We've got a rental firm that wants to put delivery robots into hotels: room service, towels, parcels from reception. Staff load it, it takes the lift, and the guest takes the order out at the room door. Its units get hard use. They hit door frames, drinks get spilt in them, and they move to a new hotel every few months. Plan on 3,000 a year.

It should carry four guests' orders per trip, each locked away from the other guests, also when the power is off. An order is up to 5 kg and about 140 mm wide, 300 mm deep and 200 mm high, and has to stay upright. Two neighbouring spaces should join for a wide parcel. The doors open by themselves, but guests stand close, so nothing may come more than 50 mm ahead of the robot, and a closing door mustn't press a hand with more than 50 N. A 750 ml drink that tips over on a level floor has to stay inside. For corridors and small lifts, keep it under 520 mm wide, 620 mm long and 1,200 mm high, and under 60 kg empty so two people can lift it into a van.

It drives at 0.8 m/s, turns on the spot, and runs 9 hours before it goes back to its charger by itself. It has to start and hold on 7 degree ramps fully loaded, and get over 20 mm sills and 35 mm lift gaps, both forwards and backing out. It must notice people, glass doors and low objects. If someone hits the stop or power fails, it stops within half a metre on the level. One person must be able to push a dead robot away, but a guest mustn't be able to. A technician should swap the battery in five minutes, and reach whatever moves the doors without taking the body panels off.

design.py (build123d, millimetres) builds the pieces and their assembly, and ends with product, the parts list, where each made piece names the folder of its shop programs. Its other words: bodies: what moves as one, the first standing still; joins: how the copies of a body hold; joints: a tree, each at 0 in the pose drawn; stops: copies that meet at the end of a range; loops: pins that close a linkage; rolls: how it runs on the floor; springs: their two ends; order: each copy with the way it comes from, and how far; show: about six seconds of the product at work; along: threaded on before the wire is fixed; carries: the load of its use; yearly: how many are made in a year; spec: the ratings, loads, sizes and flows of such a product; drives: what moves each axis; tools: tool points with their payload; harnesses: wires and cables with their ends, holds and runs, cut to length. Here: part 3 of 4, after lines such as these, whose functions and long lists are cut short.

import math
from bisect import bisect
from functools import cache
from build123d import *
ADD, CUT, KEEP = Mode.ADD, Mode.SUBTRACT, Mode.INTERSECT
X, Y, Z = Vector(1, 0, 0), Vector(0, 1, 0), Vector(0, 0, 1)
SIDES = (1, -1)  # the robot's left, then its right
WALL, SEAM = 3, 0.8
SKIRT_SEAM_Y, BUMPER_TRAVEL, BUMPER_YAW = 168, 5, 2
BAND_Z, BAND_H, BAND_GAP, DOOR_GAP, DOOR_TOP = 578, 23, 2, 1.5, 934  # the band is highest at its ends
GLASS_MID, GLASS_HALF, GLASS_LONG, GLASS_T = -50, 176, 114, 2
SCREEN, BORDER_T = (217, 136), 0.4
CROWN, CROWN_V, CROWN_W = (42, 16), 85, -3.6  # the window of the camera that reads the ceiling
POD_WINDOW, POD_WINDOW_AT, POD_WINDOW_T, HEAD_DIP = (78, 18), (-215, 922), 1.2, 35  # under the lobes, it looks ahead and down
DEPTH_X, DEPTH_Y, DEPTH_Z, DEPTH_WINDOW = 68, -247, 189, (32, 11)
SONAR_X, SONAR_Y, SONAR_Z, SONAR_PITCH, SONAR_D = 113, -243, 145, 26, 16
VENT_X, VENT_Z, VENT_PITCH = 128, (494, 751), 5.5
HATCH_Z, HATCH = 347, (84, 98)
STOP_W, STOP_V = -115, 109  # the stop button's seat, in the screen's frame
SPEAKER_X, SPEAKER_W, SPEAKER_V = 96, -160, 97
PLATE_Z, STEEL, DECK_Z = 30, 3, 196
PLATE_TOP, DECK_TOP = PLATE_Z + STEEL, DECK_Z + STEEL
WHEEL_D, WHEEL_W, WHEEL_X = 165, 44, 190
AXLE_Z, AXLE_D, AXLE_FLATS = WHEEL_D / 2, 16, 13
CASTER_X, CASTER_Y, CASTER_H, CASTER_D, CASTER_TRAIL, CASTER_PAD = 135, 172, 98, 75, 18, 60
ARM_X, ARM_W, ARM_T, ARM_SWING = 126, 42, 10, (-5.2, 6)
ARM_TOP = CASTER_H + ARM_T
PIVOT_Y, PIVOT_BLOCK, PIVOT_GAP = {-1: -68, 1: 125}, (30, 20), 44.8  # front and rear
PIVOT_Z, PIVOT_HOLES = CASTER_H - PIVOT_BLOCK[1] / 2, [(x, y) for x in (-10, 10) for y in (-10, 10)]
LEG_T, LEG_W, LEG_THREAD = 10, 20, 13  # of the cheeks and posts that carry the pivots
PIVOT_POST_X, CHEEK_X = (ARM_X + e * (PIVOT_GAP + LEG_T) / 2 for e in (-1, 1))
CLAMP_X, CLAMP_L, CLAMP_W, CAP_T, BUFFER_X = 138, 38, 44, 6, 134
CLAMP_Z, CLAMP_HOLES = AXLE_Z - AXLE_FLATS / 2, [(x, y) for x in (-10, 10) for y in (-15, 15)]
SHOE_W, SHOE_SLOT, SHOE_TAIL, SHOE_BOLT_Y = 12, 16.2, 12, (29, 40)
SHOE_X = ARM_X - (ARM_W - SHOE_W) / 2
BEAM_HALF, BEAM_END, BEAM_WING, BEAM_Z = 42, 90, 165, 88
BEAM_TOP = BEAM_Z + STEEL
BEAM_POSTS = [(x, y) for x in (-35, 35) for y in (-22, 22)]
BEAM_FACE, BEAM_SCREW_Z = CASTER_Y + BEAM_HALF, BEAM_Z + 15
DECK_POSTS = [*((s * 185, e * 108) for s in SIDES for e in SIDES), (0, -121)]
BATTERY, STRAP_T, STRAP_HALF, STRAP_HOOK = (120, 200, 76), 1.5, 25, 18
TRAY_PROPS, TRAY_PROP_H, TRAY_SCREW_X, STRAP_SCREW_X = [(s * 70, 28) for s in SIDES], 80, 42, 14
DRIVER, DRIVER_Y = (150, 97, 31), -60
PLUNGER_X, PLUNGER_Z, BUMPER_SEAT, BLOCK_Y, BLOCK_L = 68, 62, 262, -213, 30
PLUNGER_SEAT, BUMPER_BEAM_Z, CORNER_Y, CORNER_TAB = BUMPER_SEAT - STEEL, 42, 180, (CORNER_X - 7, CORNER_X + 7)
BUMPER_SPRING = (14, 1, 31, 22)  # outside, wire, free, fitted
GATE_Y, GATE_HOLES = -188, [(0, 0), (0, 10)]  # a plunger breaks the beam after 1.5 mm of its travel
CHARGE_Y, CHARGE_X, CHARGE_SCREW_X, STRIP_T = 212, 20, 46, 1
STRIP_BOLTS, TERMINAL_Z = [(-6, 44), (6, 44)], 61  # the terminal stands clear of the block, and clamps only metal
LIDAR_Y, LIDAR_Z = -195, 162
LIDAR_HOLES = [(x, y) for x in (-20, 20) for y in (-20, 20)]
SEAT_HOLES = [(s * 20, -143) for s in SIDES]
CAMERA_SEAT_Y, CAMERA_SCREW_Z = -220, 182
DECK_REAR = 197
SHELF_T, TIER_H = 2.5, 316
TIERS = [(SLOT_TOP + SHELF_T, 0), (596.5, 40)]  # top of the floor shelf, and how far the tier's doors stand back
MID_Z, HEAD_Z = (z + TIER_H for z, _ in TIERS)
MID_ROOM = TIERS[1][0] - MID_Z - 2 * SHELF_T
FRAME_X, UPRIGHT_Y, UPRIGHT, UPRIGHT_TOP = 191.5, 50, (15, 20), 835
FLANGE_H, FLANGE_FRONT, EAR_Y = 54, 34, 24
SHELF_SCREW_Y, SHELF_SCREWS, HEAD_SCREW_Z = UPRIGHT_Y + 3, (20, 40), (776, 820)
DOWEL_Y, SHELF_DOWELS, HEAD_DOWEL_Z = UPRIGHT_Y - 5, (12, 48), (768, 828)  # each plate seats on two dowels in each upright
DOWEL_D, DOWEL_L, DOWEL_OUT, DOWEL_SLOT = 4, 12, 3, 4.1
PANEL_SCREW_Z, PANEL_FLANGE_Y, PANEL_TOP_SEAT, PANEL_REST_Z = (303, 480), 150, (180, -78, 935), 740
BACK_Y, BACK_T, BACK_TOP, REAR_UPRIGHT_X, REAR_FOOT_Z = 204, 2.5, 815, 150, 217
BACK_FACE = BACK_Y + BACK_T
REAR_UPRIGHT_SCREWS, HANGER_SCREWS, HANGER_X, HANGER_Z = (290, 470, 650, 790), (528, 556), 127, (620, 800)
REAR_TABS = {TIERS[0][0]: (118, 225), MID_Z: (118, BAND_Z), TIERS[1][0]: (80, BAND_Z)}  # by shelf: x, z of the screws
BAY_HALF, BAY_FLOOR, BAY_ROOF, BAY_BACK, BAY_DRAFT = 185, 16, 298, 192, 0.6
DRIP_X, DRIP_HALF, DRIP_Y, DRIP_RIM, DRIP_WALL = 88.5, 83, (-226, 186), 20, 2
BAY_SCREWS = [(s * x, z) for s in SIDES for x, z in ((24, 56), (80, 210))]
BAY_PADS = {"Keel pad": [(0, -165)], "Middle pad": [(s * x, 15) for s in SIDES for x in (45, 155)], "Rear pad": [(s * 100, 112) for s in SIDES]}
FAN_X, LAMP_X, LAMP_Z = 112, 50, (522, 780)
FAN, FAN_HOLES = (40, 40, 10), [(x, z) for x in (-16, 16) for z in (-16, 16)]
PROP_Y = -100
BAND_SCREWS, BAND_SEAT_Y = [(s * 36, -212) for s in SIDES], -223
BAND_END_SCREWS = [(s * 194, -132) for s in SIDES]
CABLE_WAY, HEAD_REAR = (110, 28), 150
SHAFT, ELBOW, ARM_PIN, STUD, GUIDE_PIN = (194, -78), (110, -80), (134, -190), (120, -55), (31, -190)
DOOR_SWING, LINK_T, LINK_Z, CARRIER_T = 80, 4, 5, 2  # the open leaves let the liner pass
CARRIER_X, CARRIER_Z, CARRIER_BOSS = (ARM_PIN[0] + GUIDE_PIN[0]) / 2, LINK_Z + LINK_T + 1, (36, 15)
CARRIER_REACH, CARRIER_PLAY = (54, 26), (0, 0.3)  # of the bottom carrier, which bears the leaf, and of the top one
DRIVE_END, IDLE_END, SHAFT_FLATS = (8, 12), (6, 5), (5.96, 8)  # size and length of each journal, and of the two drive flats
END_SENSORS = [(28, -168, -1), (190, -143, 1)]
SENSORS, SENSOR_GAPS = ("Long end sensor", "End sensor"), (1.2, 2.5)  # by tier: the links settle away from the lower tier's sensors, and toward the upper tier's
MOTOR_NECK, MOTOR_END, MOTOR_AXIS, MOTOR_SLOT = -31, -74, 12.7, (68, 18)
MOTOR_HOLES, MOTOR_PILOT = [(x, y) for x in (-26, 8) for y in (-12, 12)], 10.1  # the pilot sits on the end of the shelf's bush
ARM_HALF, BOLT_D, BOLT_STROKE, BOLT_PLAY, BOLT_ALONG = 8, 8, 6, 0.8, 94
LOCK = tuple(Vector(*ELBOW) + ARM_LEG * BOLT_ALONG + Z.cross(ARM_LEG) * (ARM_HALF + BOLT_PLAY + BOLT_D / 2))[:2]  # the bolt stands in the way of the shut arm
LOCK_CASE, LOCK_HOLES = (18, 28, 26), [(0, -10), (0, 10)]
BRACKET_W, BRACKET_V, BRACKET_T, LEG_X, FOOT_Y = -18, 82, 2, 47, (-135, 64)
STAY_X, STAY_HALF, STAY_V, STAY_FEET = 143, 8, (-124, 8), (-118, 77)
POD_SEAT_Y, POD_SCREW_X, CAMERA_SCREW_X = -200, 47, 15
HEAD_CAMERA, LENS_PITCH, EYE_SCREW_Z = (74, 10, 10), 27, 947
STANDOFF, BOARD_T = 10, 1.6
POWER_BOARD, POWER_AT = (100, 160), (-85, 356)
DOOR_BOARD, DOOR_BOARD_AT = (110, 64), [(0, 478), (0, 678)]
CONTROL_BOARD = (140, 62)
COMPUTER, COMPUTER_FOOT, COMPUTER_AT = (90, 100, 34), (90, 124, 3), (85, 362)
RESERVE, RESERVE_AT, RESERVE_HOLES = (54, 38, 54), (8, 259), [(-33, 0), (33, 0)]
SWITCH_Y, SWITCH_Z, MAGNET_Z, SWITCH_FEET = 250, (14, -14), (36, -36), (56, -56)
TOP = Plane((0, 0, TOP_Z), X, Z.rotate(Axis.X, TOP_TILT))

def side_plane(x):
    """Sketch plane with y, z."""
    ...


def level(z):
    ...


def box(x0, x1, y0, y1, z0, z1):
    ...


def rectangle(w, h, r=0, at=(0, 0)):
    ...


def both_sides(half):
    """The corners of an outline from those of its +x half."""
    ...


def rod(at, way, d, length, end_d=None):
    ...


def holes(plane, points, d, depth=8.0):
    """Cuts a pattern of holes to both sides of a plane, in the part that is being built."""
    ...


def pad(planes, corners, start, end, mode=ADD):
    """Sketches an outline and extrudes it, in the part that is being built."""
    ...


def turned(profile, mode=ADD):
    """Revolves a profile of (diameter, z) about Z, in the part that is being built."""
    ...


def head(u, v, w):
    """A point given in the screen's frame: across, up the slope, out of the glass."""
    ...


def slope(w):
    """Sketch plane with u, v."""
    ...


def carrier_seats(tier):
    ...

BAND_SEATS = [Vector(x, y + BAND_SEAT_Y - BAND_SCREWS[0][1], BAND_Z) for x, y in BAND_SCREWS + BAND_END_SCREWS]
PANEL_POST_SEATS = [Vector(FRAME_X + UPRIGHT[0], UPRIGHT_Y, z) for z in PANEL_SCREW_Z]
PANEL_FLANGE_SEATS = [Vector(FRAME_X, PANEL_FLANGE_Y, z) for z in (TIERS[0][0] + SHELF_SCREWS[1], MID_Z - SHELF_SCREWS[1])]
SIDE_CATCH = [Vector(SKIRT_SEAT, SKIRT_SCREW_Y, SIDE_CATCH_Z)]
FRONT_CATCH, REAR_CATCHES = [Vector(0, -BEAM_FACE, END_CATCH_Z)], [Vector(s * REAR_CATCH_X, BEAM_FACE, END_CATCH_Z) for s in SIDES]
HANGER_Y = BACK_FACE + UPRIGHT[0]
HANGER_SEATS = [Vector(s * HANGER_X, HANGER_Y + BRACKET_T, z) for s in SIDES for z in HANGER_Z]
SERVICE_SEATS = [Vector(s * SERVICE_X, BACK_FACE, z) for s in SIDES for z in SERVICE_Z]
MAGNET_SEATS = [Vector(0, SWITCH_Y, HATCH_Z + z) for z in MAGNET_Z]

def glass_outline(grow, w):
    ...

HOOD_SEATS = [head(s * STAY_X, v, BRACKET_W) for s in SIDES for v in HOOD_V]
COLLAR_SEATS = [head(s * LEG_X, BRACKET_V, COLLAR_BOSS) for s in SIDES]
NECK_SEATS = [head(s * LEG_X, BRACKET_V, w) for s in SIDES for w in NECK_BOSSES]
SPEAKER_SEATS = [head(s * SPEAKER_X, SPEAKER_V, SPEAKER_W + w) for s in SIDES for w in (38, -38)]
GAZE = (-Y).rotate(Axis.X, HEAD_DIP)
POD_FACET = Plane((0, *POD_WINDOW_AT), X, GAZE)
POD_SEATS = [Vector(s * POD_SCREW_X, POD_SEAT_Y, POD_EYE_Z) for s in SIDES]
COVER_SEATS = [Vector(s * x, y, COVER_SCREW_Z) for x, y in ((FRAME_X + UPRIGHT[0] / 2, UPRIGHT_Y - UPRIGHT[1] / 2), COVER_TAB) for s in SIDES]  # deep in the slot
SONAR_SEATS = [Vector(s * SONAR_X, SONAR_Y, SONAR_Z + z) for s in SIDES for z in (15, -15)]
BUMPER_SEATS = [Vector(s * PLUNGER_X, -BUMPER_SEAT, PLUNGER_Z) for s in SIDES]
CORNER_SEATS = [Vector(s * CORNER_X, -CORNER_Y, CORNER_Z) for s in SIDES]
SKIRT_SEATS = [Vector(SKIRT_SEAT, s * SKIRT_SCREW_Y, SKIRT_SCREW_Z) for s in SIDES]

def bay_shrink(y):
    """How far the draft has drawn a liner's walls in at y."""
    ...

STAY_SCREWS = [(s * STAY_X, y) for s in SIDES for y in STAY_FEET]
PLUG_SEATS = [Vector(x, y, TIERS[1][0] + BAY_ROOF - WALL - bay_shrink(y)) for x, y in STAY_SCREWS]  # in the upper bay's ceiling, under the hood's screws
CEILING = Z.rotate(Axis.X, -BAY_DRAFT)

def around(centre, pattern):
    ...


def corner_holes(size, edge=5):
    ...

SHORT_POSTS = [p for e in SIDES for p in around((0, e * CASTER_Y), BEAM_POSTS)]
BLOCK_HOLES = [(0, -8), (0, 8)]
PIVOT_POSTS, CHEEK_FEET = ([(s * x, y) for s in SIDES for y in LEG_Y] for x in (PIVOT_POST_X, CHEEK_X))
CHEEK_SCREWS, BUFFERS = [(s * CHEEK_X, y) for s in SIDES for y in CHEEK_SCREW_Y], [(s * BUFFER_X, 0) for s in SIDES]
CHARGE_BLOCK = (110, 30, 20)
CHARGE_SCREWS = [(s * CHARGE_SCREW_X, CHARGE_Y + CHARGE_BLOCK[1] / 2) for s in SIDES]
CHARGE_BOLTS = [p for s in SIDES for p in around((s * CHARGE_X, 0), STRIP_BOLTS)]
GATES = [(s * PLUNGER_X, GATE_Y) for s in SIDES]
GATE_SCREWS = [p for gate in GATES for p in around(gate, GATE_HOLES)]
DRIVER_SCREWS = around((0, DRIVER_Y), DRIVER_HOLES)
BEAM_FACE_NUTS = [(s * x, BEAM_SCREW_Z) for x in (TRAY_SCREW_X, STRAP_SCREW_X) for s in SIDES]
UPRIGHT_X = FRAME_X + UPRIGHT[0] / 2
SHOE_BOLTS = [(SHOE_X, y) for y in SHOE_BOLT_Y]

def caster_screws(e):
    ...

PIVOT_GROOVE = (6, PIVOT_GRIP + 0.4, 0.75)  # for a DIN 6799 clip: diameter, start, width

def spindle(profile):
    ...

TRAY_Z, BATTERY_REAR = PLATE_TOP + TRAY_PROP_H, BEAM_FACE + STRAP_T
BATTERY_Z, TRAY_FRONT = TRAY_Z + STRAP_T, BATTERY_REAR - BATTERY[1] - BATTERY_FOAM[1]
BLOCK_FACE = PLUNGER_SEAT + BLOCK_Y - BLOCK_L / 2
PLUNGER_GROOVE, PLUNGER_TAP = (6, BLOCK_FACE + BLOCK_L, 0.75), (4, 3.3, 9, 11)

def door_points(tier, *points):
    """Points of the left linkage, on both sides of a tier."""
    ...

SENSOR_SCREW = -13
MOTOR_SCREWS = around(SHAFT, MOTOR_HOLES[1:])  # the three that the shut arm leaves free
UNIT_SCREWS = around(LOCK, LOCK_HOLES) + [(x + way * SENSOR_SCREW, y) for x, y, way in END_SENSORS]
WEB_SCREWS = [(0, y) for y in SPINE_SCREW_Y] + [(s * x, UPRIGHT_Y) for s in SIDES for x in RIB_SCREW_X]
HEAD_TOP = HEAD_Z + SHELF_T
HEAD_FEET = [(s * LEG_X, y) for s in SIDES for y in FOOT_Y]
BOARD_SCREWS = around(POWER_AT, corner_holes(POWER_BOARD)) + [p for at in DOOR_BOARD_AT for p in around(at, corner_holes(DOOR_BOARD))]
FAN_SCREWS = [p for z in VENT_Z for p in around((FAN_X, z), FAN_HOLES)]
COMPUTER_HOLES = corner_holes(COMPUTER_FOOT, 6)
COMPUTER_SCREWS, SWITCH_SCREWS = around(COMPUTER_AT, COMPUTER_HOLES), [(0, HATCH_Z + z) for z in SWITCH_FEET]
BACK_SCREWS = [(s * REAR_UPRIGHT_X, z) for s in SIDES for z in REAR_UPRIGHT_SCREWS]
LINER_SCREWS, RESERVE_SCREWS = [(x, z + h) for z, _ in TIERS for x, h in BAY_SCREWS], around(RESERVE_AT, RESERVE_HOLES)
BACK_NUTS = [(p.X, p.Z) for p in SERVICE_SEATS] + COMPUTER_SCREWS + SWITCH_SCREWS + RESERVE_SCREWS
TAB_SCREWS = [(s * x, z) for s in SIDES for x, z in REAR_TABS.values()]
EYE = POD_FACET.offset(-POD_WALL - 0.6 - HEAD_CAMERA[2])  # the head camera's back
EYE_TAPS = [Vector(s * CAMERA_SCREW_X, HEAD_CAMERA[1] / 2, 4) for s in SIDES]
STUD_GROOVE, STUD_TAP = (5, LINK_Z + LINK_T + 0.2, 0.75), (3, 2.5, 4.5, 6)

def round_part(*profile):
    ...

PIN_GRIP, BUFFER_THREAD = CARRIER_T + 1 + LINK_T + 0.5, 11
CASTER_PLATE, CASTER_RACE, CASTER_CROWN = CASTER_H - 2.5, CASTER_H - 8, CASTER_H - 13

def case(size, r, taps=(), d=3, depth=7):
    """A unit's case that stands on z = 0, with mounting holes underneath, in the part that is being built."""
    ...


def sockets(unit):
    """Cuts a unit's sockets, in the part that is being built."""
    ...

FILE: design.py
def computer():
    with BuildPart() as part:
        case(COMPUTER_FOOT, 3, COMPUTER_HOLES, 4.5)
        case(COMPUTER, 3)
        with BuildSketch(level(COMPUTER[2])):
            with GridLocations(8, 0, 10, 1):
                Rectangle(5, COMPUTER[1])
        extrude(amount=-8, mode=CUT)
        sockets("Computer")
    return part.part


def reserve_pack():
    with BuildPart() as part:
        case((RESERVE[0] + 24, 14, WALL), 3, RESERVE_HOLES, 4.5)
        case(RESERVE, 3)
    return part.part


def lidar():
    with BuildPart() as part:
        case((56, 56, 41), 6, LIDAR_HOLES)
        spindle([(56, 41), (56, 56), (50, 76, 3)])
    return part.part


CAMERA_HOLES = [(s * CAMERA_SCREW_X, 0) for s in SIDES]


def head_camera():
    with BuildPart() as part:
        case(HEAD_CAMERA, 3)
        holes(level(HEAD_CAMERA[2]), [(k * LENS_PITCH, 0) for k in (-1, 0, 1)], 5, 0.5)
        add([rod(p, -Y, 3, 6) for p in EYE_TAPS], mode=CUT)
    return part.part


def depth_camera():
    with BuildPart() as part:
        pad(level, rectangle(44, 24, 4, (0, DEPTH_Z - CAMERA_SCREW_Z - 1)), 0, 20)
        holes(level(0), CAMERA_HOLES, 3, 7)
        holes(level(20), [(x, DEPTH_Z - CAMERA_SCREW_Z) for x in (-10, 0, 10)], 7, 1)
    return part.part


def sonar():
    with BuildPart() as part:
        pad(level, rectangle(46, 20, 3), -10, 0)
        pad(level, rectangle(12, 41, 4), -3, 0)
        add([rod((s * SONAR_PITCH / 2, 0, 0), Z, SONAR_D, 17) for s in SIDES])
        holes(level(0), [(0, 15), (0, -15)], 4.5)
        sockets("Sonar")
    return part.part


def light_gate():
    with BuildPart() as part:
        pad(level, rectangle(9, 16, 1, (0, 6)), 0, 9)
        case((20, 6, PLUNGER_Z + 6 - PLATE_TOP), 1, GATE_HOLES, 3, 8)
        add(box(-7, 7, -4, 4, PLUNGER_Z - 7 - PLATE_TOP, 50), mode=CUT)
    return part.part


def door_motor():
    with BuildPart() as part:
        pad(level, rectangle(46, 32, 2, (-8, 0)), 0, 22)
        add(rod((MOTOR_NECK, 0, MOTOR_AXIS), -X, 24.4, MOTOR_NECK - MOTOR_END))
        turned([(0, 0), (MOTOR_PILOT + 0.8, 0), (MOTOR_PILOT, 0.4), (MOTOR_PILOT, 1.9), (14.1, 1.9), (14.1, 20.1), (0, 20.1)], CUT)
        holes(level(0), MOTOR_HOLES, 3, 7)
        sockets("Door motor")
    return part.part


def door_motor_output():
    with BuildPart() as part:
        spindle([(14, 2), (14, 20)])
        add(rod((0, 0, 0), Z, DRIVE_END[0], 21) & box(-3, 3, -5, 5, 0, 21), mode=CUT)
        turned([(0, 2), (DRIVE_END[0] + 0.6, 2), (5.6, 3.5), (0, 3.5)], CUT)
    return part.part


BOLT_COLLAR = (10, 8, 12)  # diameter, from, to
RELEASE_PIN = (3, 17)  # a finger draws the bolt by this pin, through a hand hole of the other bay


def door_lock():
    d, low, high = BOLT_COLLAR
    with BuildPart() as part:
        case(LOCK_CASE, 2, LOCK_HOLES)
        turned([(0, 0), (BOLT_D + 0.1, 0), (BOLT_D + 0.1, low), (d + 0.1, low), (d + 0.1, high + BOLT_STROKE), (0, high + BOLT_STROKE)], CUT)
        add(box(0, LOCK_CASE[0], -RELEASE_PIN[0] / 2 - 0.1, RELEASE_PIN[0] / 2 + 0.1, low, high + BOLT_STROKE), mode=CUT)
        sockets("Door lock")
    return part.part


def door_lock_bolt():
    (d, low, high), tip = BOLT_COLLAR, -(SHELF_T + LINK_Z + LINK_T + 0.5)
    with BuildPart() as part:
        spindle([(BOLT_D - 1, tip), (BOLT_D, tip + 0.5), (BOLT_D, low), (d, low), (d, high)])
        add(rod((0, 0, (low + high) / 2), X, *RELEASE_PIN))
    return part.part


def end_sensor(tier):
    with BuildPart() as part:
        pad(level, rectangle(28, 11, 2, (-8, 0)), 0, 8)
        add(rod((0, 0, 0), -Z, 8, SHELF_T + LINK_Z - SENSOR_GAPS[tier]))
        holes(level(0), [(SENSOR_SCREW, 0)], 3, 7)
        sockets(SENSORS[tier])
    return part.part


def fan():
    with BuildPart() as part:
        case(FAN, 3, FAN_HOLES, 3.4, 11)
        turned([(18, 0), (37, 0), (37, 10), (18, 10)], CUT)
        with BuildSketch(level(2)):
            with PolarLocations(13.7, 7):
                Rectangle(11, 1.5)
        extrude(amount=7)
    return part.part


def panel_button(d, head_d, height, depth):
    """Its head stands on z = 0 and its threaded barrel goes down."""
    return round_part((0, -depth), (d - 1.5, -depth), (d - 1.5, -11), (d, -11), (d, 0), (head_d, 0), (head_d, height, 2), (0, height))


def key_switch():
    with BuildPart() as part:
        add(panel_button(16, 19, 6, 22))
        pad(level, rectangle(7, 2), -6, 6, CUT)
    return part.part


def stop_button():
    return round_part((0, -38), (20, -38), (20, -11), (22, -11), (22, 0), (28, 0), (28, 3), (18, 4), (18, 9), (29, 9), (29, 18, 4), (0, 19))


def speaker():
    with BuildPart() as part:
        pad(level, rectangle(48, 60, 6), -18, 0)
        pad(level, rectangle(14, 88, 5), -3, 0)
        turned([(0, -5), (14, -5), (42, 0), (0, 0)], CUT)
        holes(level(0), [(0, 38), (0, -38)], 4.5)
    return part.part


def screen_glass():
    """One pane, laminated to the display."""
    with BuildPart() as part:
        extrude(glass_outline(0, -GLASS_T), amount=GLASS_T - BORDER_T, dir=TOP.z_dir)
    return part.part


def screen_border():
    """The overlay film on the pane's rim."""
    with BuildPart() as part:
        extrude(glass_outline(0, 0), amount=BORDER_T, dir=-TOP.z_dir)
        pad(slope, rectangle(*SCREEN, 2, (0, GLASS_MID)), -3, 1, CUT)
    return part.part


PANEL_PC = (130, 70, -36)


def panel_computer():
    with BuildPart() as part:
        pad(level, rectangle(SCREEN[0] + 15, SCREEN[1] + 15, 2, (0, GLASS_MID)), -9, -GLASS_T)
        pad(level, rectangle(*PANEL_PC[:2], 4, (0, GLASS_MID - 12)), PANEL_PC[2], -9)
        pad(level, rectangle(*SCREEN, 3, (0, GLASS_MID)), BRACKET_W + 1.5, -9)
        sockets("Panel computer")
    return part.part


def ceiling_camera():
    with BuildPart() as part:
        case((24, 14, 8), 2)
        holes(level(0), [(0, 0)], 6, 1)
    return part.part


def edge_trim():
    """A rubber channel along x. The sheet's edge lies at z = 0, between lips that are closer than it is thick."""
    with BuildPart() as part:
        pad(side_plane, both_sides([(2.8, 1.5, 1.4), (2.8, -5), (1.15, -5), (1.15, 0)]), -45, 45)
    return part.part


def tie_mount():
    """A self-adhesive base with a bridge for a cable tie; the cable runs along x."""
    with BuildPart() as part:
        case((19, 19, 1.2), 2)
        pad(level, rectangle(11, 5), 1.2, 5)
        pad(level, rectangle(6, 6), 1.2, 3.4, CUT)
    return part.part


# ---------------------------------------------------------------- where each copy stands, and the order of assembly
PLACES, BODIES, JOINS, JOINTS, LOOPS, STOPS, SPRINGS, DRIVES = {}, {"frame": []}, [], [], [], [], [], []
HERE = Location()
# Machine screws come with a pre-applied threadlocker patch
CLINCHED = "press"  # the sheet flows into an undercut on the fastener's shank
TAPED = "glue"  # an adhesive back, or double-sided tape


def stand(at, way=Z, across=None):
    """A place with the piece's z along way and its x along across."""
    return Plane(Vector(at), x_dir=across or (Y if abs(way.X) > 0.9 else X), z_dir=way).location


def place(piece, *places, on="frame"):
    """Notes copies of a piece, and gives their names."""
    known = PLACES.setdefault(piece, [])
    names = [f"{piece}-{len(known) + k + 1}" for k in range(len(places))]
    known += places
    BODIES.setdefault(on, []).extend(names)
    return names


def put(names, way=Z, travel=900, join=None):
    """A step of the order. join: the copy that these are joined to, and how."""
    if join:
        JOINS.extend([name, *join] for name in names)
    return {"put": names, "from": list(way), "travel": travel}


def fit(piece, points, way=Z, on="frame", join=None, travel=40):
    """A step that puts like pieces in along their own axis."""
    return put(place(piece, *(stand(p, way) for p in points), on=on), way, travel, join)


def clinch(size, plate, points, way):
    """A step that presses self-clinching nuts into the side of a plate that faces along way."""
    return fit(f"Clinch nut M{size}", points, way, join=(plate, CLINCHED), travel=15)


WASHERS = {"Washer M4": 0.8, "Spring washer M4": 0.5}  # their thickness as fitted


def bolts(screw, heads, way, grip, washer="Washer M4", on="frame"):
    """Steps that put M4 screws through the work, with a washer and a lock nut behind it."""
    return [fit(screw, heads, way, on, travel=60), fit(washer, shifted(heads, way * -grip), -way, on), fit("Lock nut M4", shifted(heads, way * -(grip + WASHERS[washer])), -way, on)]


def trim(plate, points, way):
    """A step that clips grommet strips onto a plate's edges, where cables pass."""
    return fit("Edge trim", points, way, join=(plate, "clamp"), travel=10)


def catches(cover, seats, way, on="frame"):
    """A step that glues magnets into a cover's stalks."""
    return put(place("Magnet", *(stand(p, way) for p in seats), on=on), -way, 400, (cover, "glue"))


def by_way(step, *moves):
    """The same step, round corners."""
    return {"put": step["put"], "path": [list(move) for move in moves]}


def group(name, steps, way=Z, travel=900):
    return [{"group": name, "steps": steps}, put([f"@{name}"], way, travel)]


def hinge(name, on, at, axis, **more):
    JOINTS.append({"name": name, "type": "hinge", "on": on, "moves": name, "at": list(at), "axis": list(axis), **more})


def at_z(points, z):
    return [Vector(x, y, z) for x, y in points]


def at_y(points, y):
    return [Vector(x, y, z) for x, z in points]


def shifted(points, by):
    return [Vector(p) + by for p in points]


def on_side(s, points):
    return [Vector(s * p.X, p.Y, p.Z) for p in points]

HAND, ENDS = {1: "left", -1: "right"}, {1: "rear", -1: "front"}
ROLLING = []


def caster(s, e, arm):
    name, foot = f"{ENDS[e]} {HAND[s]}", Vector(s * CASTER_X, e * CASTER_Y, 0)
    swivel, axle, centre = f"{name} swivel", f"{name} caster", foot + Vector(0, CASTER_TRAIL, CASTER_D / 2)
    parts = place("Caster plate", Pos(foot), on=arm) + place("Caster fork", Pos(foot), on=swivel) + place("Caster wheel", stand(centre, X), on=axle)
    hinge(swivel, arm, foot + Z * (CASTER_RACE - 2), Z)
    hinge(axle, swivel, centre, X)
    ROLLING.append([axle, parts[2]])
    return [put(parts, -Z), fit("Screw M6x12", on_side(s, at_z(caster_screws(e), CASTER_PLATE)), -Z, arm)]


def rocker_arm(piece, s, e, arm):
    """A rocker's plate with its bushed block and its caster."""
    centre = Vector(s * ARM_X, PIVOT_Y[e], PIVOT_Z)
    block = place("Pivot block", Pos(centre), on=arm)
    return [
        put(block),
        *(fit("Pivot bush", [centre + X * end * ARM_W / 2], X * end, arm, (block[0], "press")) for end in SIDES),
        put(place(piece, stand((0, 0, CASTER_H + ARM_T / 2), Z * s, X * s), on=arm)),
        fit("Screw M5x20", at_z(around((centre.X, centre.Y), PIVOT_HOLES), ARM_TOP), Z, arm),
        *caster(s, e, arm),
    ]


def pivot(s, e):
    """Pins a rocker between the cheek and a post."""
    seat = Vector(s * (CHEEK_X + LEG_T / 2), PIVOT_Y[e], PIVOT_Z)
    inner = place("Pivot post", Pos(s * PIVOT_POST_X, seat.Y, 0)) if e < 0 else place("Caster post", Pos(s * PIVOT_POST_X, 0, 0))
    return [put(inner, X * -s), put(place("Pivot pin", stand(seat, X * -s)), X * s, 120), put(place("Clip 6", stand(seat - X * s * PIVOT_GROOVE[1], X * -s, -Z)))]


def running_gear(s):
    """One side's hub motor and casters on their rockers, built up on the cheek and lowered in as one."""
    arm, trailer, wheel, x = f"{HAND[s]} suspension", f"{HAND[s]} equaliser", f"{HAND[s]} wheel", s * CLAMP_X
    hub, clamp_screws = stand((s * WHEEL_X, 0, AXLE_Z), X * s, Z), around((x, 0), CLAMP_HOLES)
    hinge(arm, "frame", (s * ARM_X, PIVOT_Y[-1], PIVOT_Z), X, range=list(ARM_SWING), holds_by="load")
    hinge(trailer, "frame", (s * ARM_X, PIVOT_Y[1], PIVOT_Z), X)
    hinge(wheel, arm, hub.position, X)
    LOOPS.append({"between": [trailer, arm], "type": "slot", "at": [s * SHOE_X, 0, AXLE_Z], "axis": list(X), "along": list(Y)})
    motor = place("Hub stator", hub, on=arm) + place("Hub rotor", hub, on=wheel) + place("Tyre", hub, on=wheel)
    motor += place("Hub magnets", hub, on=wheel) + place("Hub bearing", hub * Pos(0, 0, 13), hub * Pos(0, 0, -14), on=wheel)
    motor += place("Hub axle", hub, on=arm) + place("Hub brake", hub, on=arm) + place("Hub brake ring", hub, on=wheel)
    cap, droop, number = place("Axle cap", Pos(x, 0, CLAMP_Z), on=arm), place("Droop buffer", Pos(s * BUFFER_X, 0, PLATE_TOP)), SIDES.index(s) + 1
    STOPS.append({"joint": arm, "at": ARM_SWING[0], "between": cap + droop})
    STOPS.append({"joint": arm, "at": ARM_SWING[1], "between": [f"Swing arm-{number}", f"Bump stop-{number}"]})
    DRIVES.append({"joint": wheel, "by": motor[:2], "rated": 5, "peak": 12, "speed": 1080, "brake": True})  # the motor's limits; the robot travels at 0.8 m/s and gathers 0.5 m/s in a second
    ROLLING.append([wheel, motor[2]])
    steps = [
        put(place("Chassis cheek", Pos(s * CHEEK_X, 0, 0))),
        *group(arm, [
            *rocker_arm("Swing arm", s, -1, arm),
            put(place("Axle clamp", stand((x, 0, CLAMP_Z), -Z), on=arm), -Z),
            fit("Screw M5x20", at_z(clamp_screws, ARM_TOP), Z, arm),
        ], X * -s),
        *pivot(s, -1),
        put(motor, -Z),
        put(cap, -Z),
        fit("Screw M5x16", at_z(clamp_screws, CLAMP_Z - CAP_T), -Z, arm),
        *group(trailer, [
            *rocker_arm("Caster arm", s, 1, trailer),
            put(place("Axle shoe", Pos(s * SHOE_X, 0, 0), on=trailer), -Z),
            *bolts("Screw M4x30", on_side(s, at_z(SHOE_BOLTS, ARM_TOP)), Z, ARM_T + SHOE_TAIL, on=trailer),
        ], Y),
        *pivot(s, 1),
    ]
    feet = [p for p in PIVOT_POSTS + CHEEK_FEET if p[0] * s > 0]
    return [put(droop), fit("Screw M6x12", [(s * BUFFER_X, 0, PLATE_Z)], -Z), *group(f"{HAND[s]} running gear", steps), fit("Screw M5x16", at_z(feet, PLATE_Z), -Z)]


def cross_beam(e):
    """A beam with two corner lamps. The front one carries the control board, the rear one the battery tray."""
    y = e * CASTER_Y
    beam = place("Cross beam", stand((0, y, BEAM_Z), Z, X * -e))
    steps = [put(beam)]
    if e < 0:
        steps.append(put(place("Standoff", *map(Pos, at_z(around((0, y), corner_holes(CONTROL_BOARD)), BEAM_Z))), -Z, 40, (beam[0], CLINCHED)))
    else:
        steps.append(by_way(clinch(4, beam[0], at_y(BEAM_FACE_NUTS, BEAM_FACE - STEEL), -Y), Y * -15, Z * 40))
    lamps = place("Corner lamp", *(stand((s * 150, e * BEAM_FACE, BEAM_Z + 12), Y * e, X * -s) for s in SIDES))
    steps += [put(lamps, Y * e, 40, (beam[0], TAPED)), *mounts(beam[0])]
    return [*group(f"{ENDS[e]} beam", steps), fit("Screw M6x12", at_z(around((0, y), BEAM_POSTS), BEAM_TOP))]


def plunger(s):
    seat = Vector(s * PLUNGER_X, -PLUNGER_SEAT, PLUNGER_Z)
    block, pin = place("Plunger block", Pos(seat.X, BLOCK_Y, PLATE_TOP)), place("Plunger", stand(seat, Y), on="bumper")
    start = seat + Y * (BLOCK_FACE - BUMPER_SPRING[3])
    spring, clip = place("Bumper spring", stand(start, Y)), place("Clip 6", stand(seat + Y * PLUNGER_GROOVE[1], Y, -Z), on="bumper")
    SPRINGS.append({"copy": spring[0], "from": ["bumper", list(start)], "to": ["frame", list(seat + Y * BLOCK_FACE)]})
    STOPS.extend([{"joint": "bumper.slide", "at": 0, "between": clip + block}, {"joint": "bumper.slide", "at": BUMPER_TRAVEL, "between": pin + block}])
    STOPS.append({"joint": "bumper.turn", "at": s * BUMPER_YAW, "between": pin + block})
    screws = fit("Screw M4x12", at_z(around((seat.X, BLOCK_Y), BLOCK_HOLES), PLATE_Z), -Z)
    return [put(block), screws, put(spring, -Y), put(pin, -Y), put(clip)]


def chassis():
    control = at_z(around((0, -CASTER_Y), corner_holes(CONTROL_BOARD)), BEAM_Z + STANDOFF + BOARD_T)
    JOINTS.append({"name": "bumper", "type": "turn-slide", "on": "frame", "moves": "bumper", "at": [0, BLOCK_Y, PLUNGER_Z], "axis": list(Y), "about": list(Z),
                   "range": {"slide": [0, BUMPER_TRAVEL], "turn": [-BUMPER_YAW, BUMPER_YAW]}, "after": {"bumper.slide": BUMPER_TRAVEL / 2}})
    return [
        put(place("Bottom plate", HERE)),
        *(clinch(4, "Bottom plate-1", on_side(s, shifted(SKIRT_SEATS, X * -STEEL)), X * -s) for s in SIDES),
        clinch(4, "Bottom plate-1", [(p.X, -p.Y - STEEL, p.Z) for p in BUMPER_SEATS + CORNER_SEATS], -Y),
        clinch(4, "Bottom plate-1", at_z(DRIVER_SCREWS, PLATE_Z), -Z),
        *group("charging contacts", [
            put(place("Charging block", HERE)),
            put(place("Charging strip", *(Pos(s * CHARGE_X, CHARGE_Y, 0) for s in SIDES)), -Y),
            *bolts("Screw M4x40", at_y(CHARGE_BOLTS, CHARGE_Y - STRIP_T), -Y, STRIP_T + CHARGE_BLOCK[1]),
            *bolts("Screw M4x10", at_y([(s * CHARGE_X, TERMINAL_Z) for s in SIDES], CHARGE_Y - STRIP_T), -Y, STRIP_T, "Spring washer M4"),
        ]),
        fit("Screw M4x12", at_z(CHARGE_SCREWS, PLATE_Z), -Z),
        put(place("Servo driver", Pos(0, DRIVER_Y, PLATE_TOP))),
        fit("Screw M4x8", at_z(DRIVER_SCREWS, PLATE_TOP + 3)),
        *running_gear(1), *running_gear(-1), *plunger(1), *plunger(-1),
        put(place("Light gate", *map(Pos, at_z(GATES, PLATE_TOP))), Y, 20),
        fit("Screw M3x10", at_z(GATE_SCREWS, PLATE_Z), -Z),
        fit("Short post", at_z(SHORT_POSTS, PLATE_TOP)),
        fit("Screw M6x12", at_z(SHORT_POSTS, PLATE_Z), -Z),
        *cross_beam(-1), *cross_beam(1),
        put(place("Control board", Pos(0, -CASTER_Y, BEAM_Z + STANDOFF))),
        fit("Screw M3x6", control),
        fit("Tray prop", at_z(TRAY_PROPS, PLATE_TOP)),
        fit("Screw M4x10", at_z(TRAY_PROPS, PLATE_Z), -Z),
        *group("tray", [put(place("Battery tray", HERE)), fit("Battery foam", [(0, TRAY_FRONT, BATTERY_Z + 14)], Y, join=("Battery tray-1", TAPED))]),
        fit("Screw M4x8", at_z(TRAY_PROPS, BATTERY_Z)),
        fit("Screw M4x8", at_y(BEAM_FACE_NUTS[:2], BATTERY_REAR), Y),
        fit("Long post", at_z(DECK_POSTS, PLATE_TOP)),
        fit("Screw M6x12", at_z(DECK_POSTS, PLATE_Z), -Z),
    ]


def deck():
    return [
        *group("deck", [
            put(place("Deck", HERE)),
            clinch(4, "Deck-1", at_z(SEAT_HOLES, DECK_TOP), Z),
            clinch(4, "Deck-1", shifted(COVER_SEATS[2:], Y * STEEL), Y),
            clinch(5, "Deck-1", [(s * REAR_UPRIGHT_X, BACK_FACE - STEEL, REAR_FOOT_Z) for s in SIDES], -Y),
            trim("Deck-1", [(s * 85, DECK_REAR, DECK_Z + STEEL / 2) for s in SIDES], Y),
            fit("Bump stop", at_z(BUFFERS, DECK_Z), -Z),
            fit("Screw M6x12", at_z(BUFFERS, DECK_TOP)),
            put(place("Front upright", *(Pos(s * UPRIGHT_X, UPRIGHT_Y, 0) for s in SIDES))),
            fit("Screw M6x16", [(s * UPRIGHT_X, UPRIGHT_Y, DECK_Z) for s in SIDES], -Z),
            fit("Depth camera", [(s * DEPTH_X, CAMERA_SEAT_Y, CAMERA_SCREW_Z) for s in SIDES], -Y),
            fit("Screw M3x8", [(s * DEPTH_X + e * CAMERA_SCREW_X, CAMERA_SEAT_Y + STEEL, CAMERA_SCREW_Z) for s in SIDES for e in SIDES], Y),
            put(place("Lidar seat", HERE), -Z),
            fit("Screw M4x8", at_z(SEAT_HOLES, DECK_Z - SHELF_T), -Z),
            put(place("Lidar", Pos(0, LIDAR_Y, LIDAR_Z))),
            fit("Screw M3x8", at_z(around((0, LIDAR_Y), LIDAR_HOLES), LIDAR_Z - SHELF_T), -Z),
            fit("Shelf prop", [(0, PROP_Y, DECK_TOP)]),
            fit("Screw M4x10", [(0, PROP_Y, DECK_Z)], -Z),
            *mounts("Deck-1"),
        ]),
        fit("Screw M6x12", at_z(DECK_POSTS, DECK_TOP)),
        fit("Screw M5x16", at_z(PIVOT_POSTS + CHEEK_SCREWS, DECK_TOP)),
    ]


def base_cover():
    """Screwed from outside, through the lidar's slot."""
    return [
        *group("base cover", [
            put(place("Base cover", HERE)),
            put(place("Depth window", *(stand((s * DEPTH_X, DEPTH_Y + WALL, DEPTH_Z), -Y) for s in SIDES)), Y, 400, ("Base cover-1", "glue")),
            put(place("Sonar", *(stand((s * SONAR_X, SONAR_Y, SONAR_Z), -Y, X * s) for s in SIDES)), Y, 400),
            fit("Tapping screw 13", shifted(SONAR_SEATS, Y * 3), Y),
            catches("Base cover-1", FRONT_CATCH, -Y),
        ], -Y),
        fit("Screw M4x10", shifted(COVER_SEATS, Y * -WALL), -Y, travel=400),
    ]


def battery_pack():
    return [
        put(place("Battery", Pos(0, BATTERY_REAR - BATTERY[1] / 2, BATTERY_Z)), Y),
        put(place("Battery strap", HERE), Y),
        fit("Screw M4x8", at_y(BEAM_FACE_NUTS[2:], BATTERY_REAR + STRAP_T), Y),
    ]


def door_name(tier, s):
    return f"{('lower', 'upper')[tier]} {HAND[s]}"


DRIVE_FACES = ((MID_Z, Z), (TIERS[1][0], -Z))  # by tier: the working face of the shelf with the drives, and the way into the room behind the band


def door_motors(tier):
    """Each is centred by its pilot on the shelf's bush."""
    (face, out), steps = DRIVE_FACES[tier], []
    for s, (x, y) in zip(SIDES, door_points(tier, SHAFT)):
        door, at = f"{door_name(tier, s)} door", stand((x, y, face + out.Z * SHELF_T), out, X * s)
        motor = place("Door motor", at) + place("Door motor output", at, on=door)
        DRIVES.append({"joint": door, "by": motor, "rated": 1.5, "peak": 2.5, "speed": 60})
        steps.append(put(motor, out))
    return [*steps, fit("Screw M3x8", at_z(door_points(tier, *MOTOR_SCREWS), face), -out)]


def door_locks(tier):
    """Locks and end sensors. A spring shoots each bolt and current draws it, so a bay stays locked without power."""
    (face, out), steps = DRIVE_FACES[tier], []
    far = face + out.Z * SHELF_T
    for s, (x, y) in zip(SIDES, door_points(tier, LOCK)):
        bolt, at = f"{door_name(tier, s)} bolt", stand((x, y, far), out, X * s)
        lock = place("Door lock", at) + place("Door lock bolt", at, on=bolt)
        JOINTS.append({"name": bolt, "type": "slide", "on": "frame", "moves": bolt, "at": [x, y, far], "axis": list(out), "range": [0, BOLT_STROKE]})
        STOPS.extend({"joint": bolt, "at": end, "between": lock[::-1]} for end in (0, BOLT_STROKE))
        DRIVES.append({"joint": bolt, "by": lock, "rated": 1, "peak": 3, "speed": 60})
        steps += [put(lock, out), put(place(SENSORS[tier], *(stand((s * a, b + TIERS[tier][1], far), out, X * s * way) for a, b, way in END_SENSORS)), out)]
    return [*steps, fit("Screw M3x8", at_z(door_points(tier, *UNIT_SCREWS), face), -out)]


TIER_ENDS = [(lambda h: Z * h, Z), (lambda h: Z * (TIER_H - h), -Z)]  # heights from the floor shelf, and from the roof


def link_points(tier, s):
    z, back = TIERS[tier]
    return [Vector(s * x, y + back, z) for x, y in (SHAFT, ARM_PIN, STUD, GUIDE_PIN, (CARRIER_X, ARM_PIN[1]))]


def guide_name(tier, s, up):
    return f"{door_name(tier, s)} {'bottom' if up.Z > 0 else 'top'} guide"


def guide_link(tier, s, lift, up):
    """A guide link on the stud of a floor or roof shelf. With one at each end, a leaf can't be twisted open."""
    guide, (_, _, b, q, _) = guide_name(tier, s, up), link_points(tier, s)
    link = place("Guide link", stand((b + q) / 2 + lift(LINK_Z + LINK_T / 2), Z * s, (q - b).normalized()), on=guide)
    bushes = [fit("Bush 6", [q + lift(CARRIER_Z - 1)], up, guide, (link[0], "press")), fit("Bush 6", [b + lift(LINK_Z)], -up, guide, (link[0], "press"))]
    hinge(guide, "frame", b + lift(LINK_Z), Z * s)
    return [*group(guide, [put(link), *bushes], up), put(place("Clip 5", stand(b + lift(STUD_GROOVE[1]), up, -Y)), Y, 20)]


def swing_frame(tier, s):
    """A driven shaft with two arms."""
    name, (a, p, *_) = door_name(tier, s), link_points(tier, s)
    crank = f"{name} door"
    shaft = place("Door shaft", stand(a + Z * TIER_H / 2, -Z if tier else Z, X * s), on=crank)
    arms = place("Door arm", *(stand(a + lift(LINK_Z + LINK_T / 2), Z * s, X * s) for lift, _ in TIER_ENDS), on=crank)
    swing = [put(shaft), *(put([arm], -up, 60, (shaft[0], "weld")) for arm, (_, up) in zip(arms, TIER_ENDS))]  # TIG fillets, in a jig
    swing += [fit("Bush 6", [p + lift(CARRIER_Z - 1)], up, crank, (arm, "press")) for arm, (lift, up) in zip(arms, TIER_ENDS)]
    hinge(crank, "frame", a, Z * s, range=[0, DOOR_SWING], after={f"{name} bolt": BOLT_STROKE})
    return group(f"{name} swing frame", swing)


def door_leaf(tier, s):
    """A leaf, hung on its links once the shaft stands in both bushes."""
    name, (_, p, _, q, c) = door_name(tier, s), link_points(tier, s)
    panel = f"{name} leaf"
    steps = [put(place(panel.capitalize(), HERE, on=panel))]
    steps += [put(place(piece, stand(c + lift(CARRIER_Z + play), up, X * up.Z), on=panel), Y) for piece, (lift, up), play in zip(("Bottom carrier", "Top carrier"), TIER_ENDS, CARRIER_PLAY)]
    steps = group(panel, [*steps, fit("Tapping screw 13", shifted(on_side(s, carrier_seats(tier)), Y * CARRIER_T), Y, panel)], -Y)
    for (lift, up), play in zip(TIER_ENDS, CARRIER_PLAY):
        heads = shifted([p, q], lift(CARRIER_Z + CARRIER_T + play))
        LOOPS.append({"between": [guide_name(tier, s, up), panel], "at": list(q + lift(LINK_Z)), "axis": list(Z)})
        steps += [fit("Link pin", heads, up, panel), put(place("Clip 5", *(stand(h - up * PIN_GRIP, -up, Y) for h in heads), on=panel), -Y, 20)]
    hinge(panel, f"{name} door", p + Z * LINK_Z, Z * s)
    return steps


def opened(tier):
    """For a step during which a tier's leaves stand open."""
    return {"aside": {copy: [s * 190, -20, 0] for s in SIDES for copy in BODIES[f"{door_name(tier, s)} leaf"]}}


def dowels(heights):
    return [put(place("Dowel", *(stand((s * (FRAME_X - DOWEL_OUT), DOWEL_Y, z), X * s) for z in heights)), X * -s, 40, (f"Front upright-{k}", "press")) for k, s in enumerate(SIDES, 1)]


def flange_screws(heights):
    return [fit("Screw M4x10", [(s * (FRAME_X - SHELF_T), SHELF_SCREW_Y, z) for z in heights], X * -s) for s in SIDES]


def band():
    """Its middle stands on the drive shelf, and its ends hang from the upper shelf."""
    turned_over = [Pos(x, y - BAND_SCREWS[0][1], 2 * BAND_Z) * Rot(0, 180, 0) for x, y in BAND_END_SCREWS]
    brackets = put(place("Band bracket", *(Pos(x, 0, 0) for x, _ in BAND_SCREWS), *turned_over))
    seats = [(p, way) for points, way in ((BAND_SCREWS, Z), (BAND_END_SCREWS, -Z)) for p in at_z(points, BAND_Z - way.Z * (MID_ROOM / 2 - BRACKET_T))]
    nuts = [clinch(4, name, [p], way) for name, (p, way) in zip(brackets["put"], seats)]
    steps = [brackets, *nuts, put(place("Band", HERE), -Y), fit("Tapping screw 13", shifted(BAND_SEATS, Y * BRACKET_T), Y)]
    return [*group("band", steps, -Y), fit("Screw M4x8", at_z(BAND_SCREWS, MID_Z), -Z)]


def shelf(piece, tier, face, up):
    """A shelf with its bushes, nuts and what it carries, seated on its dowels and screwed to the front uprights."""
    plate, driving = place(piece, HERE)[0], face in (MID_Z, TIERS[1][0])
    steps = [put([plate]), fit("Bush 8" if driving else "Bush 6", at_z(door_points(tier, SHAFT), face), Z * up, join=(plate, "press"))]
    if face == HEAD_Z:
        pins, screws = HEAD_DOWEL_Z, HEAD_SCREW_Z
        steps += [clinch(4, plate, at_z(HEAD_FEET, HEAD_Z), -Z), trim(plate, [(0, HEAD_REAR, HEAD_Z + SHELF_T / 2)], Y)]
    else:
        pins, screws = ([face + up * h for h in heights] for heights in (SHELF_DOWELS, SHELF_SCREWS))
        steps.append(clinch(4, plate, [(s * REAR_TABS[face][0], BACK_Y - SHELF_T, REAR_TABS[face][1]) for s in SIDES], -Y))
    steps += [fit("Guide stud", at_z(door_points(tier, STUD), face), Z * up), fit("Screw M3x6", at_z(door_points(tier, STUD), face - up * SHELF_T), Z * -up)]
    steps += [step for s in SIDES for step in guide_link(tier, s, *TIER_ENDS[up < 0])]
    if driving:
        steps += door_locks(tier) + (door_motors(tier) if tier else [])
    if face == MID_Z:
        webs = place("Shelf spine", Pos(0, 0, MID_Z + SHELF_T)) + place("Shelf rib", *(stand((0, UPRIGHT_Y, MID_Z + SHELF_T), Z, Y * -s) for s in SIDES))
        steps += [put(webs), fit("Screw M4x12", at_z(WEB_SCREWS, MID_Z), -Z), *band()]
    built, lowered = group(piece.lower(), steps + mounts(plate))
    slide = Y * (DOWEL_Y + DOWEL_D / 2 + 1 - FLANGE_FRONT)
    return [*dowels(pins), built, by_way(lowered, slide, Z * 900) if up > 0 else lowered, *flange_screws(screws)]


TIER_NAMES = ("Lower", "Upper")


def bay_pads(tier):
    """Rubber pads of three heights bear the liner's sloping floor."""
    return [fit(piece, at_z(points, TIERS[tier][0]), join=(f"{TIER_NAMES[tier]} shelf-1", TAPED)) for piece, points in BAY_PADS.items()]


def bay(tier):
    """The liner slides in between the open leaves and is screwed from inside. It carries no wire, and four screws free it to bare the door drives."""
    name, z = TIER_NAMES[tier], TIERS[tier][0]
    floor, rests = z + BAY_FLOOR + WALL + bay_shrink(0), (f"{name} liner-1", "rests")
    steps = [
        put(place(f"{name} liner", HERE), -Y),
        fit("Screw M4x20", at_y(around((0, z), BAY_SCREWS), BAY_BACK - WALL), -Y, travel=500),
        put(place(f"{name} drip tray", *(Pos(s * DRIP_X, 0, floor) * Rot(BAY_DRAFT, 0, 0) for s in SIDES)), -Y, 500, rests),
        put(place(f"{name} divider", HERE), -Y, 500, rests),
    ]
    return [step | opened(tier) for step in steps]


def tiers():
    return [
        *shelf("Lower shelf", 0, TIERS[0][0], 1),
        fit("Screw M4x10", [(0, PROP_Y, TIERS[0][0])]),
        *bay_pads(0), *swing_frame(0, 1), *swing_frame(0, -1),
        *shelf("Drive shelf", 0, MID_Z, -1),
        *door_motors(0), *door_leaf(0, 1), *door_leaf(0, -1),
        *shelf("Upper shelf", 1, TIERS[1][0], 1),
        fit("Screw M4x12", at_z(WEB_SCREWS, TIERS[1][0])),
        fit("Screw M4x8", at_z(BAND_END_SCREWS, TIERS[1][0])),
        *bay_pads(1), *swing_frame(1, 1), *swing_frame(1, -1),
        *shelf("Head plate", 1, HEAD_Z, -1),
        *door_leaf(1, 1), *door_leaf(1, -1),
        *group("head camera", [
            put(place("Camera bracket", HERE)),
            clinch(3, "Camera bracket-1", [(x, POD_SEAT_Y - STRAP_T, EYE_SCREW_Z) for x, _ in CAMERA_HOLES], -Y),
            put(place("Head camera", EYE.location), -EYE.y_dir),
            fit("Screw M3x6", [EYE.from_local_coords(p + Y * STRAP_T) for p in EYE_TAPS], EYE.y_dir),
        ], -Y),
        fit("Screw M3x6", [(x, POD_SEAT_Y + SHELF_T, EYE_SCREW_Z) for x, _ in CAMERA_HOLES], Y),
        *group("pod", [put(place("Pod", HERE)), put(place("Pod window", POD_FACET.offset(POD_WINDOW_T).location), GAZE, 60, ("Pod-1", TAPED))], -Y),
        fit("Tapping screw 13", shifted(POD_SEATS, Y * SHELF_T), Y),
    ]


def panel_switch(piece, nut, at, way, wall):
    return [fit(piece, [at], way, travel=80), fit(nut, [Vector(at) - way * wall], -way, travel=80)]


def on_back(at, height=0.0):
    """A place on the back plate, with the piece's y upward."""
    return stand((at[0], BACK_FACE + height, at[1]), Y, -X)


def back_plate():
    plate, lift = place("Back plate", HERE)[0], STANDOFF - BACK_T
    return [
        *group("back plate", [
            put([plate]),
            clinch(4, plate, at_y(BACK_NUTS, BACK_Y), -Y),
            clinch(4, plate, at_y(LINER_SCREWS, BACK_FACE), Y),
            clinch(3, plate, at_y(FAN_SCREWS, BACK_Y), -Y),
            put(place("Standoff", *(stand(p, Y) for p in at_y(BOARD_SCREWS, BACK_Y))), -Y, 40, (plate, CLINCHED)),
            *(by_way(trim(plate, [(0, BACK_Y + BACK_T / 2, BAND_Z - e * CABLE_WAY[1] / 2)], Z * e), Z * e * 10, Y * 40) for e in SIDES),
            put(place("Rear upright", *(Pos(s * REAR_UPRIGHT_X, BACK_FACE + UPRIGHT[0] / 2, 0) for s in SIDES)), Y),
            fit("Screw M4x10", at_y(BACK_SCREWS, BACK_Y), -Y),
            put(place("Computer", on_back(COMPUTER_AT)), Y),
            fit("Screw M4x8", at_y(COMPUTER_SCREWS, BACK_FACE + COMPUTER_FOOT[2]), Y),
            *group("switches", [
                put(place("Switch bracket", HERE)),
                *panel_switch("Main switch", "Panel nut M19", (0, SWITCH_Y, HATCH_Z + SWITCH_Z[0]), Y, BRACKET_T),
                *panel_switch("Brake release", "Panel nut M16", (0, SWITCH_Y, HATCH_Z + SWITCH_Z[1]), Y, BRACKET_T),
            ], Y),
            fit("Screw M4x8", at_y(SWITCH_SCREWS, BACK_FACE + BRACKET_T), Y),
            put(place("Reserve pack", on_back(RESERVE_AT)), Y),
            fit("Screw M4x8", at_y(RESERVE_SCREWS, BACK_FACE + WALL), Y),
            *(step for z in LAMP_Z for step in panel_switch("Bay lamp", "Panel nut M16", (LAMP_X, BACK_Y, z), -Y, BACK_T)),
            put(place("Fan", *(on_back((FAN_X, z)) for z in VENT_Z)), Y),
            fit("Screw M3x16", at_y(FAN_SCREWS, BACK_FACE + FAN[2]), Y),
            put(place("Power board", on_back(POWER_AT, lift)) + place("Door board", *(on_back(at, lift) for at in DOOR_BOARD_AT)), Y),
            fit("Screw M3x6", at_y(BOARD_SCREWS, BACK_Y + STANDOFF + BOARD_T), Y),
            *mounts(plate),
        ], Y),
        fit("Screw M5x20", [(s * REAR_UPRIGHT_X, HANGER_Y, REAR_FOOT_Z) for s in SIDES], Y),
        fit("Screw M4x8", at_y(TAB_SCREWS, BACK_FACE), Y),
    ]


ANTENNA_AT = (112, GLASS_MID, BRACKET_W - BRACKET_T)


def head_unit():
    up, back = TOP.z_dir, TOP.y_dir
    return [
        *group("head", [
            put(place("Head bracket", HERE)),
            fit("Antenna", [head(*ANTENNA_AT)], -up, join=("Head bracket-1", TAPED), travel=200),
            put(place("Collar", HERE), back),
            fit("Tapping screw 13", shifted(COLLAR_SEATS, back * -BRACKET_T), -back),
            *group("neck", [
                put(place("Neck cover", HERE)),
                *panel_switch("Stop button", "Panel nut M22", head(0, STOP_V, STOP_W), back, WALL),
                put(place("Speaker", *(stand(head(s * SPEAKER_X, SPEAKER_V, SPEAKER_W), back) for s in SIDES)), -back),
                fit("Tapping screw 13", shifted(SPEAKER_SEATS, back * -3), -back),
                put(place("Light strip", HERE), back, 300, ("Neck cover-1", TAPED)),
            ], -up),
            fit("Tapping screw 13", shifted(NECK_SEATS, back * -BRACKET_T), -back),
        ]),
        fit("Screw M4x8", at_z(HEAD_FEET, HEAD_TOP + BRACKET_T), travel=200),
    ]


def side_panel(s):
    """Screwed from the empty lower bay and from the open head."""
    hand, inward = HAND[s].capitalize(), X * -s
    return [
        *group(f"{HAND[s]} panel", [put(place(f"{hand} panel", HERE)), catches(f"{hand} panel-1", on_side(s, SIDE_CATCH), X * s)], X * s),
        by_way(fit("Tapping screw 25", shifted(on_side(s, PANEL_POST_SEATS), inward * UPRIGHT[0]), inward), inward * 100, Y * 400),
        by_way(fit("Tapping screw 13", shifted(on_side(s, PANEL_FLANGE_SEATS), inward * SHELF_T), inward), inward * 100, Y * 400),
        by_way(fit("Tapping screw 13", shifted(on_side(s, [Vector(PANEL_TOP_SEAT)]), inward * SHELF_T), inward), inward * 150, Z * 250),
        put(place(f"{hand} skirt", HERE), X * s),
        fit("Black screw M4x10", shifted(on_side(s, SKIRT_SEATS), X * s * WALL), X * s),
    ]

def screen():
    """Hood and screen go on as one, and are screwed from inside the upper bay, which locks."""
    up, stays = TOP.z_dir, place("Hood stay", *(Pos(s * STAY_X, 0, 0) for s in SIDES))
    display = place("Panel computer", TOP.location) + place("Screen glass", HERE) + place("Screen border", HERE)
    JOINS.extend([name, "Screen glass-1", TAPED] for name in ("Hood-1", "Panel computer-1", "Screen border-1"))
    return [
        *group("hood", [
            put(stays),
            *(clinch(4, stay, [(s * STAY_X, y, HEAD_TOP + BRACKET_T) for y in STAY_FEET], Z) for s, stay in zip(SIDES, stays)),
            put(place("Hood", HERE), up),
            fit("Tapping screw 13", shifted(HOOD_SEATS, up * -BRACKET_T), -up),
            put(display, up),
            fit("Crown glass", [head(0, CROWN_V, CROWN_W)], up, join=("Hood-1", TAPED)),
            fit("Ceiling camera", [head(0, CROWN_V, CROWN_W - WALL)], -up, join=("Hood-1", TAPED), travel=150),
        ]),
        by_way(fit("Screw M4x8", at_z(STAY_SCREWS, HEAD_Z), -Z), Z * -120, Y * -450) | opened(1),
        by_way(fit("Blanking plug", PLUG_SEATS, -CEILING, join=("Upper liner-1", "snap")), CEILING * -100, Y * -450) | opened(1),
    ]


def covers():
    steps = [
        *group("rear panel", [
            put(place("Rear panel", HERE)),
            *(put(place(hanger, Pos(s * REAR_UPRIGHT_X, HANGER_Y + BRACKET_T / 2, 0)), -Y) for s, hanger in zip(SIDES, ("Hanger", "Right hanger"))),
            fit("Tapping screw 13", shifted(HANGER_SEATS, Y * -BRACKET_T), -Y),
        ], Y),
        fit("Screw M4x10", [(s * REAR_UPRIGHT_X, HANGER_Y + BRACKET_T, z) for s in SIDES for z in HANGER_SCREWS], Y),
        *group("service panel", [put(place("Service panel", HERE)), catches("Service panel-1", REAR_CATCHES, Y)], Y),
        fit("Black screw M4x10", shifted(SERVICE_SEATS, Y * WALL), Y),
        *group("hatch", [put(place("Hatch", HERE, on="hatch")), catches("Hatch-1", MAGNET_SEATS, Y, "hatch")], Y),
    ]
    JOINTS.append({"name": "hatch", "type": "slide", "on": "frame", "moves": "hatch", "at": [0, SWITCH_Y, HATCH_Z], "axis": [0, 1, 0], "range": [0, 60], "loose": True, "holds_by": [BODIES["hatch"][1], "Switch bracket-1"]})
    beam = place("Bumper beam", HERE, on="bumper")
    steps += group("bumper beam", [put(beam), fit("Clinch nut M4", shifted(CORNER_SEATS, Y * STEEL), Y, "bumper", (beam[0], CLINCHED))], -Y)
    for e, at, on, screw in ((-1, HERE, "bumper", "Black screw M4x12"), (1, Rot(0, 0, 180), "frame", "Black screw M4x10")):
        moulding = place("Bumper", at, on=on)
        lenses = place("Left lens", at, on=on) + place("Right lens", at, on=on)
        steps += group(moulding[0].lower(), [put(moulding), put(lenses, Z, 40, (moulding[0], "glue"))], Y * e)
        steps.append(fit(screw, [(p.X, e * (BUMPER_SEAT + WALL), p.Z) for p in BUMPER_SEATS], Y * e, on))
        steps.append(fit("Black screw M4x10", [(p.X, e * (CORNER_Y + WALL), p.Z) for p in CORNER_SEATS], Y * e, on, travel=120))
    return steps


# ---------------------------------------------------------------- wiring
# Rails: BAT from the 7S pack, 29.4 V full and 25.2 V nominal, fused at 25 A; DOCK 29.8 V 4 A through a fuse and a diode; MAIN 5 A behind the main switch;
# WHEELS 11 A, and 23 A at the peak, behind two 30 A relays in series; DOORS 2 A from WHEELS; +24V 4 A from a converter on MAIN; BRAKES 0.5 A from STOP2 or STOP3;
# +5V 0.5 A and +3V3 on each board. The robot docks at 23 V, where +24V has sunk to 22.5 V. A chopper holds WHEELS at 32 V when the pack takes no braking current.
# +24V leaves the power board only through the fuses of BRANCHES; the reserve pack, 24 V under the brakes' load, has a fuse of 1 A.
# Hub motors and their encoders: servo driver, on WHEELS and CAN. Their spring brakes: BRAKES, by way of the control board's plugs.
# Door motors, their encoders, locks, end sensors, bay lamp and fan: the tier's door board, on DOORS, +24V and CAN.
# Sonars, bumper gates, corner lamps and light strip: control board, which also closes the driver's RUN input.
# Relays, precharge, brake output and dock contact: power board. The pack reports current, charge and temperature on CAN, and switches its own charging.
# Lidar and depth cameras: USB of the computer. Head camera, speakers and antenna: panel computer, on Ethernet.
# The CAN bus is a short star, with a 120 ohm resistor on the control board and another in the computer.
# Stop button: it opens RUN and the brakes' supply at once, with no firmware between. STOP1 and STOP2 also feed one relay each, which a capacitor holds
# for one more second while the driver brakes; then wheels and doors are dead, and the computers stay on. Any loss of supply applies the spring brakes too.
# Brake release: with its key, staff feed BRAKES from +24V or, on a dead robot, from the reserve pack, and push the robot away. This current passes the
# stop button's third contact, so a stop still applies the brakes. The power board reads RELEASE apart from BRAKES, and arms nothing meanwhile.
BRANCHES = {"CONTROL24": 1, "COMPUTER24": 2, "LOWER24": 1, "UPPER24": 1, "HEAD24": 1.5, "LAMP24": 0.5, "STOP24": 1}  # fuses, in amps
BUS = ["+24V", "GND", "CANH", "CANL"]
DOOR_BUS = [*BUS, "DOORS"]
BRAKE_PINS, RELEASE_PINS, RESERVE_PINS, CAN_PINS = ["BRAKES", "GND"], ["KEY", "RELEASE"], ["RESERVE", "GND"], ["CANH", "CANL", "GND"]
CONTROL_BUS, DRIVER_BUS = [*BUS, "STOP1", "LAMPS", *BRAKE_PINS], [*CAN_PINS, "STOP1", "RUN"]
LAMP_PINS = ["+24V", "LAMPS"]


def fused(pins, branch):
    """A plug's pins, with the supply taken from a fused branch."""
    return [branch, *pins[1:]]


FUSED_LAMP_PINS, STRIP_PINS = fused(LAMP_PINS, "LAMP24"), fused(LAMP_PINS, "HEAD24")
HEAD_PINS = ["STOP24", "STOP1", "STOP24", "STOP2", "RELEASE", "STOP3", "HEAD24", "GND", *STRIP_PINS]


def front_pins(hand):
    return ["+5V", f"PING_{hand}", f"ECHO_{hand}", "GND", "+5V", f"BUMP_{hand}", "GND", *LAMP_PINS]


def leaf_pins(hand):
    return [f"M1_{hand}", f"M2_{hand}", "+5V", "GND", f"A_{hand}", f"B_{hand}", "+5V", f"SHUT_{hand}", "GND", "+5V", f"OPEN_{hand}", "GND", "+24V", f"LOCK_{hand}"]


# Cable ties on adhesive mounts, by the copy that carries them: place, the face's normal, the way along the bundle, and its diameter
TIES, TIE_HEIGHT, HOLDS = {}, 5, {}


def ties(plate, face, normal, along, **places):
    for name, (a, b, d) in places.items():
        TIES.setdefault(plate, {})[name] = (face.from_local_coords((a, b)), normal, along, d)


FLANGE_Z = BEAM_Z + 16
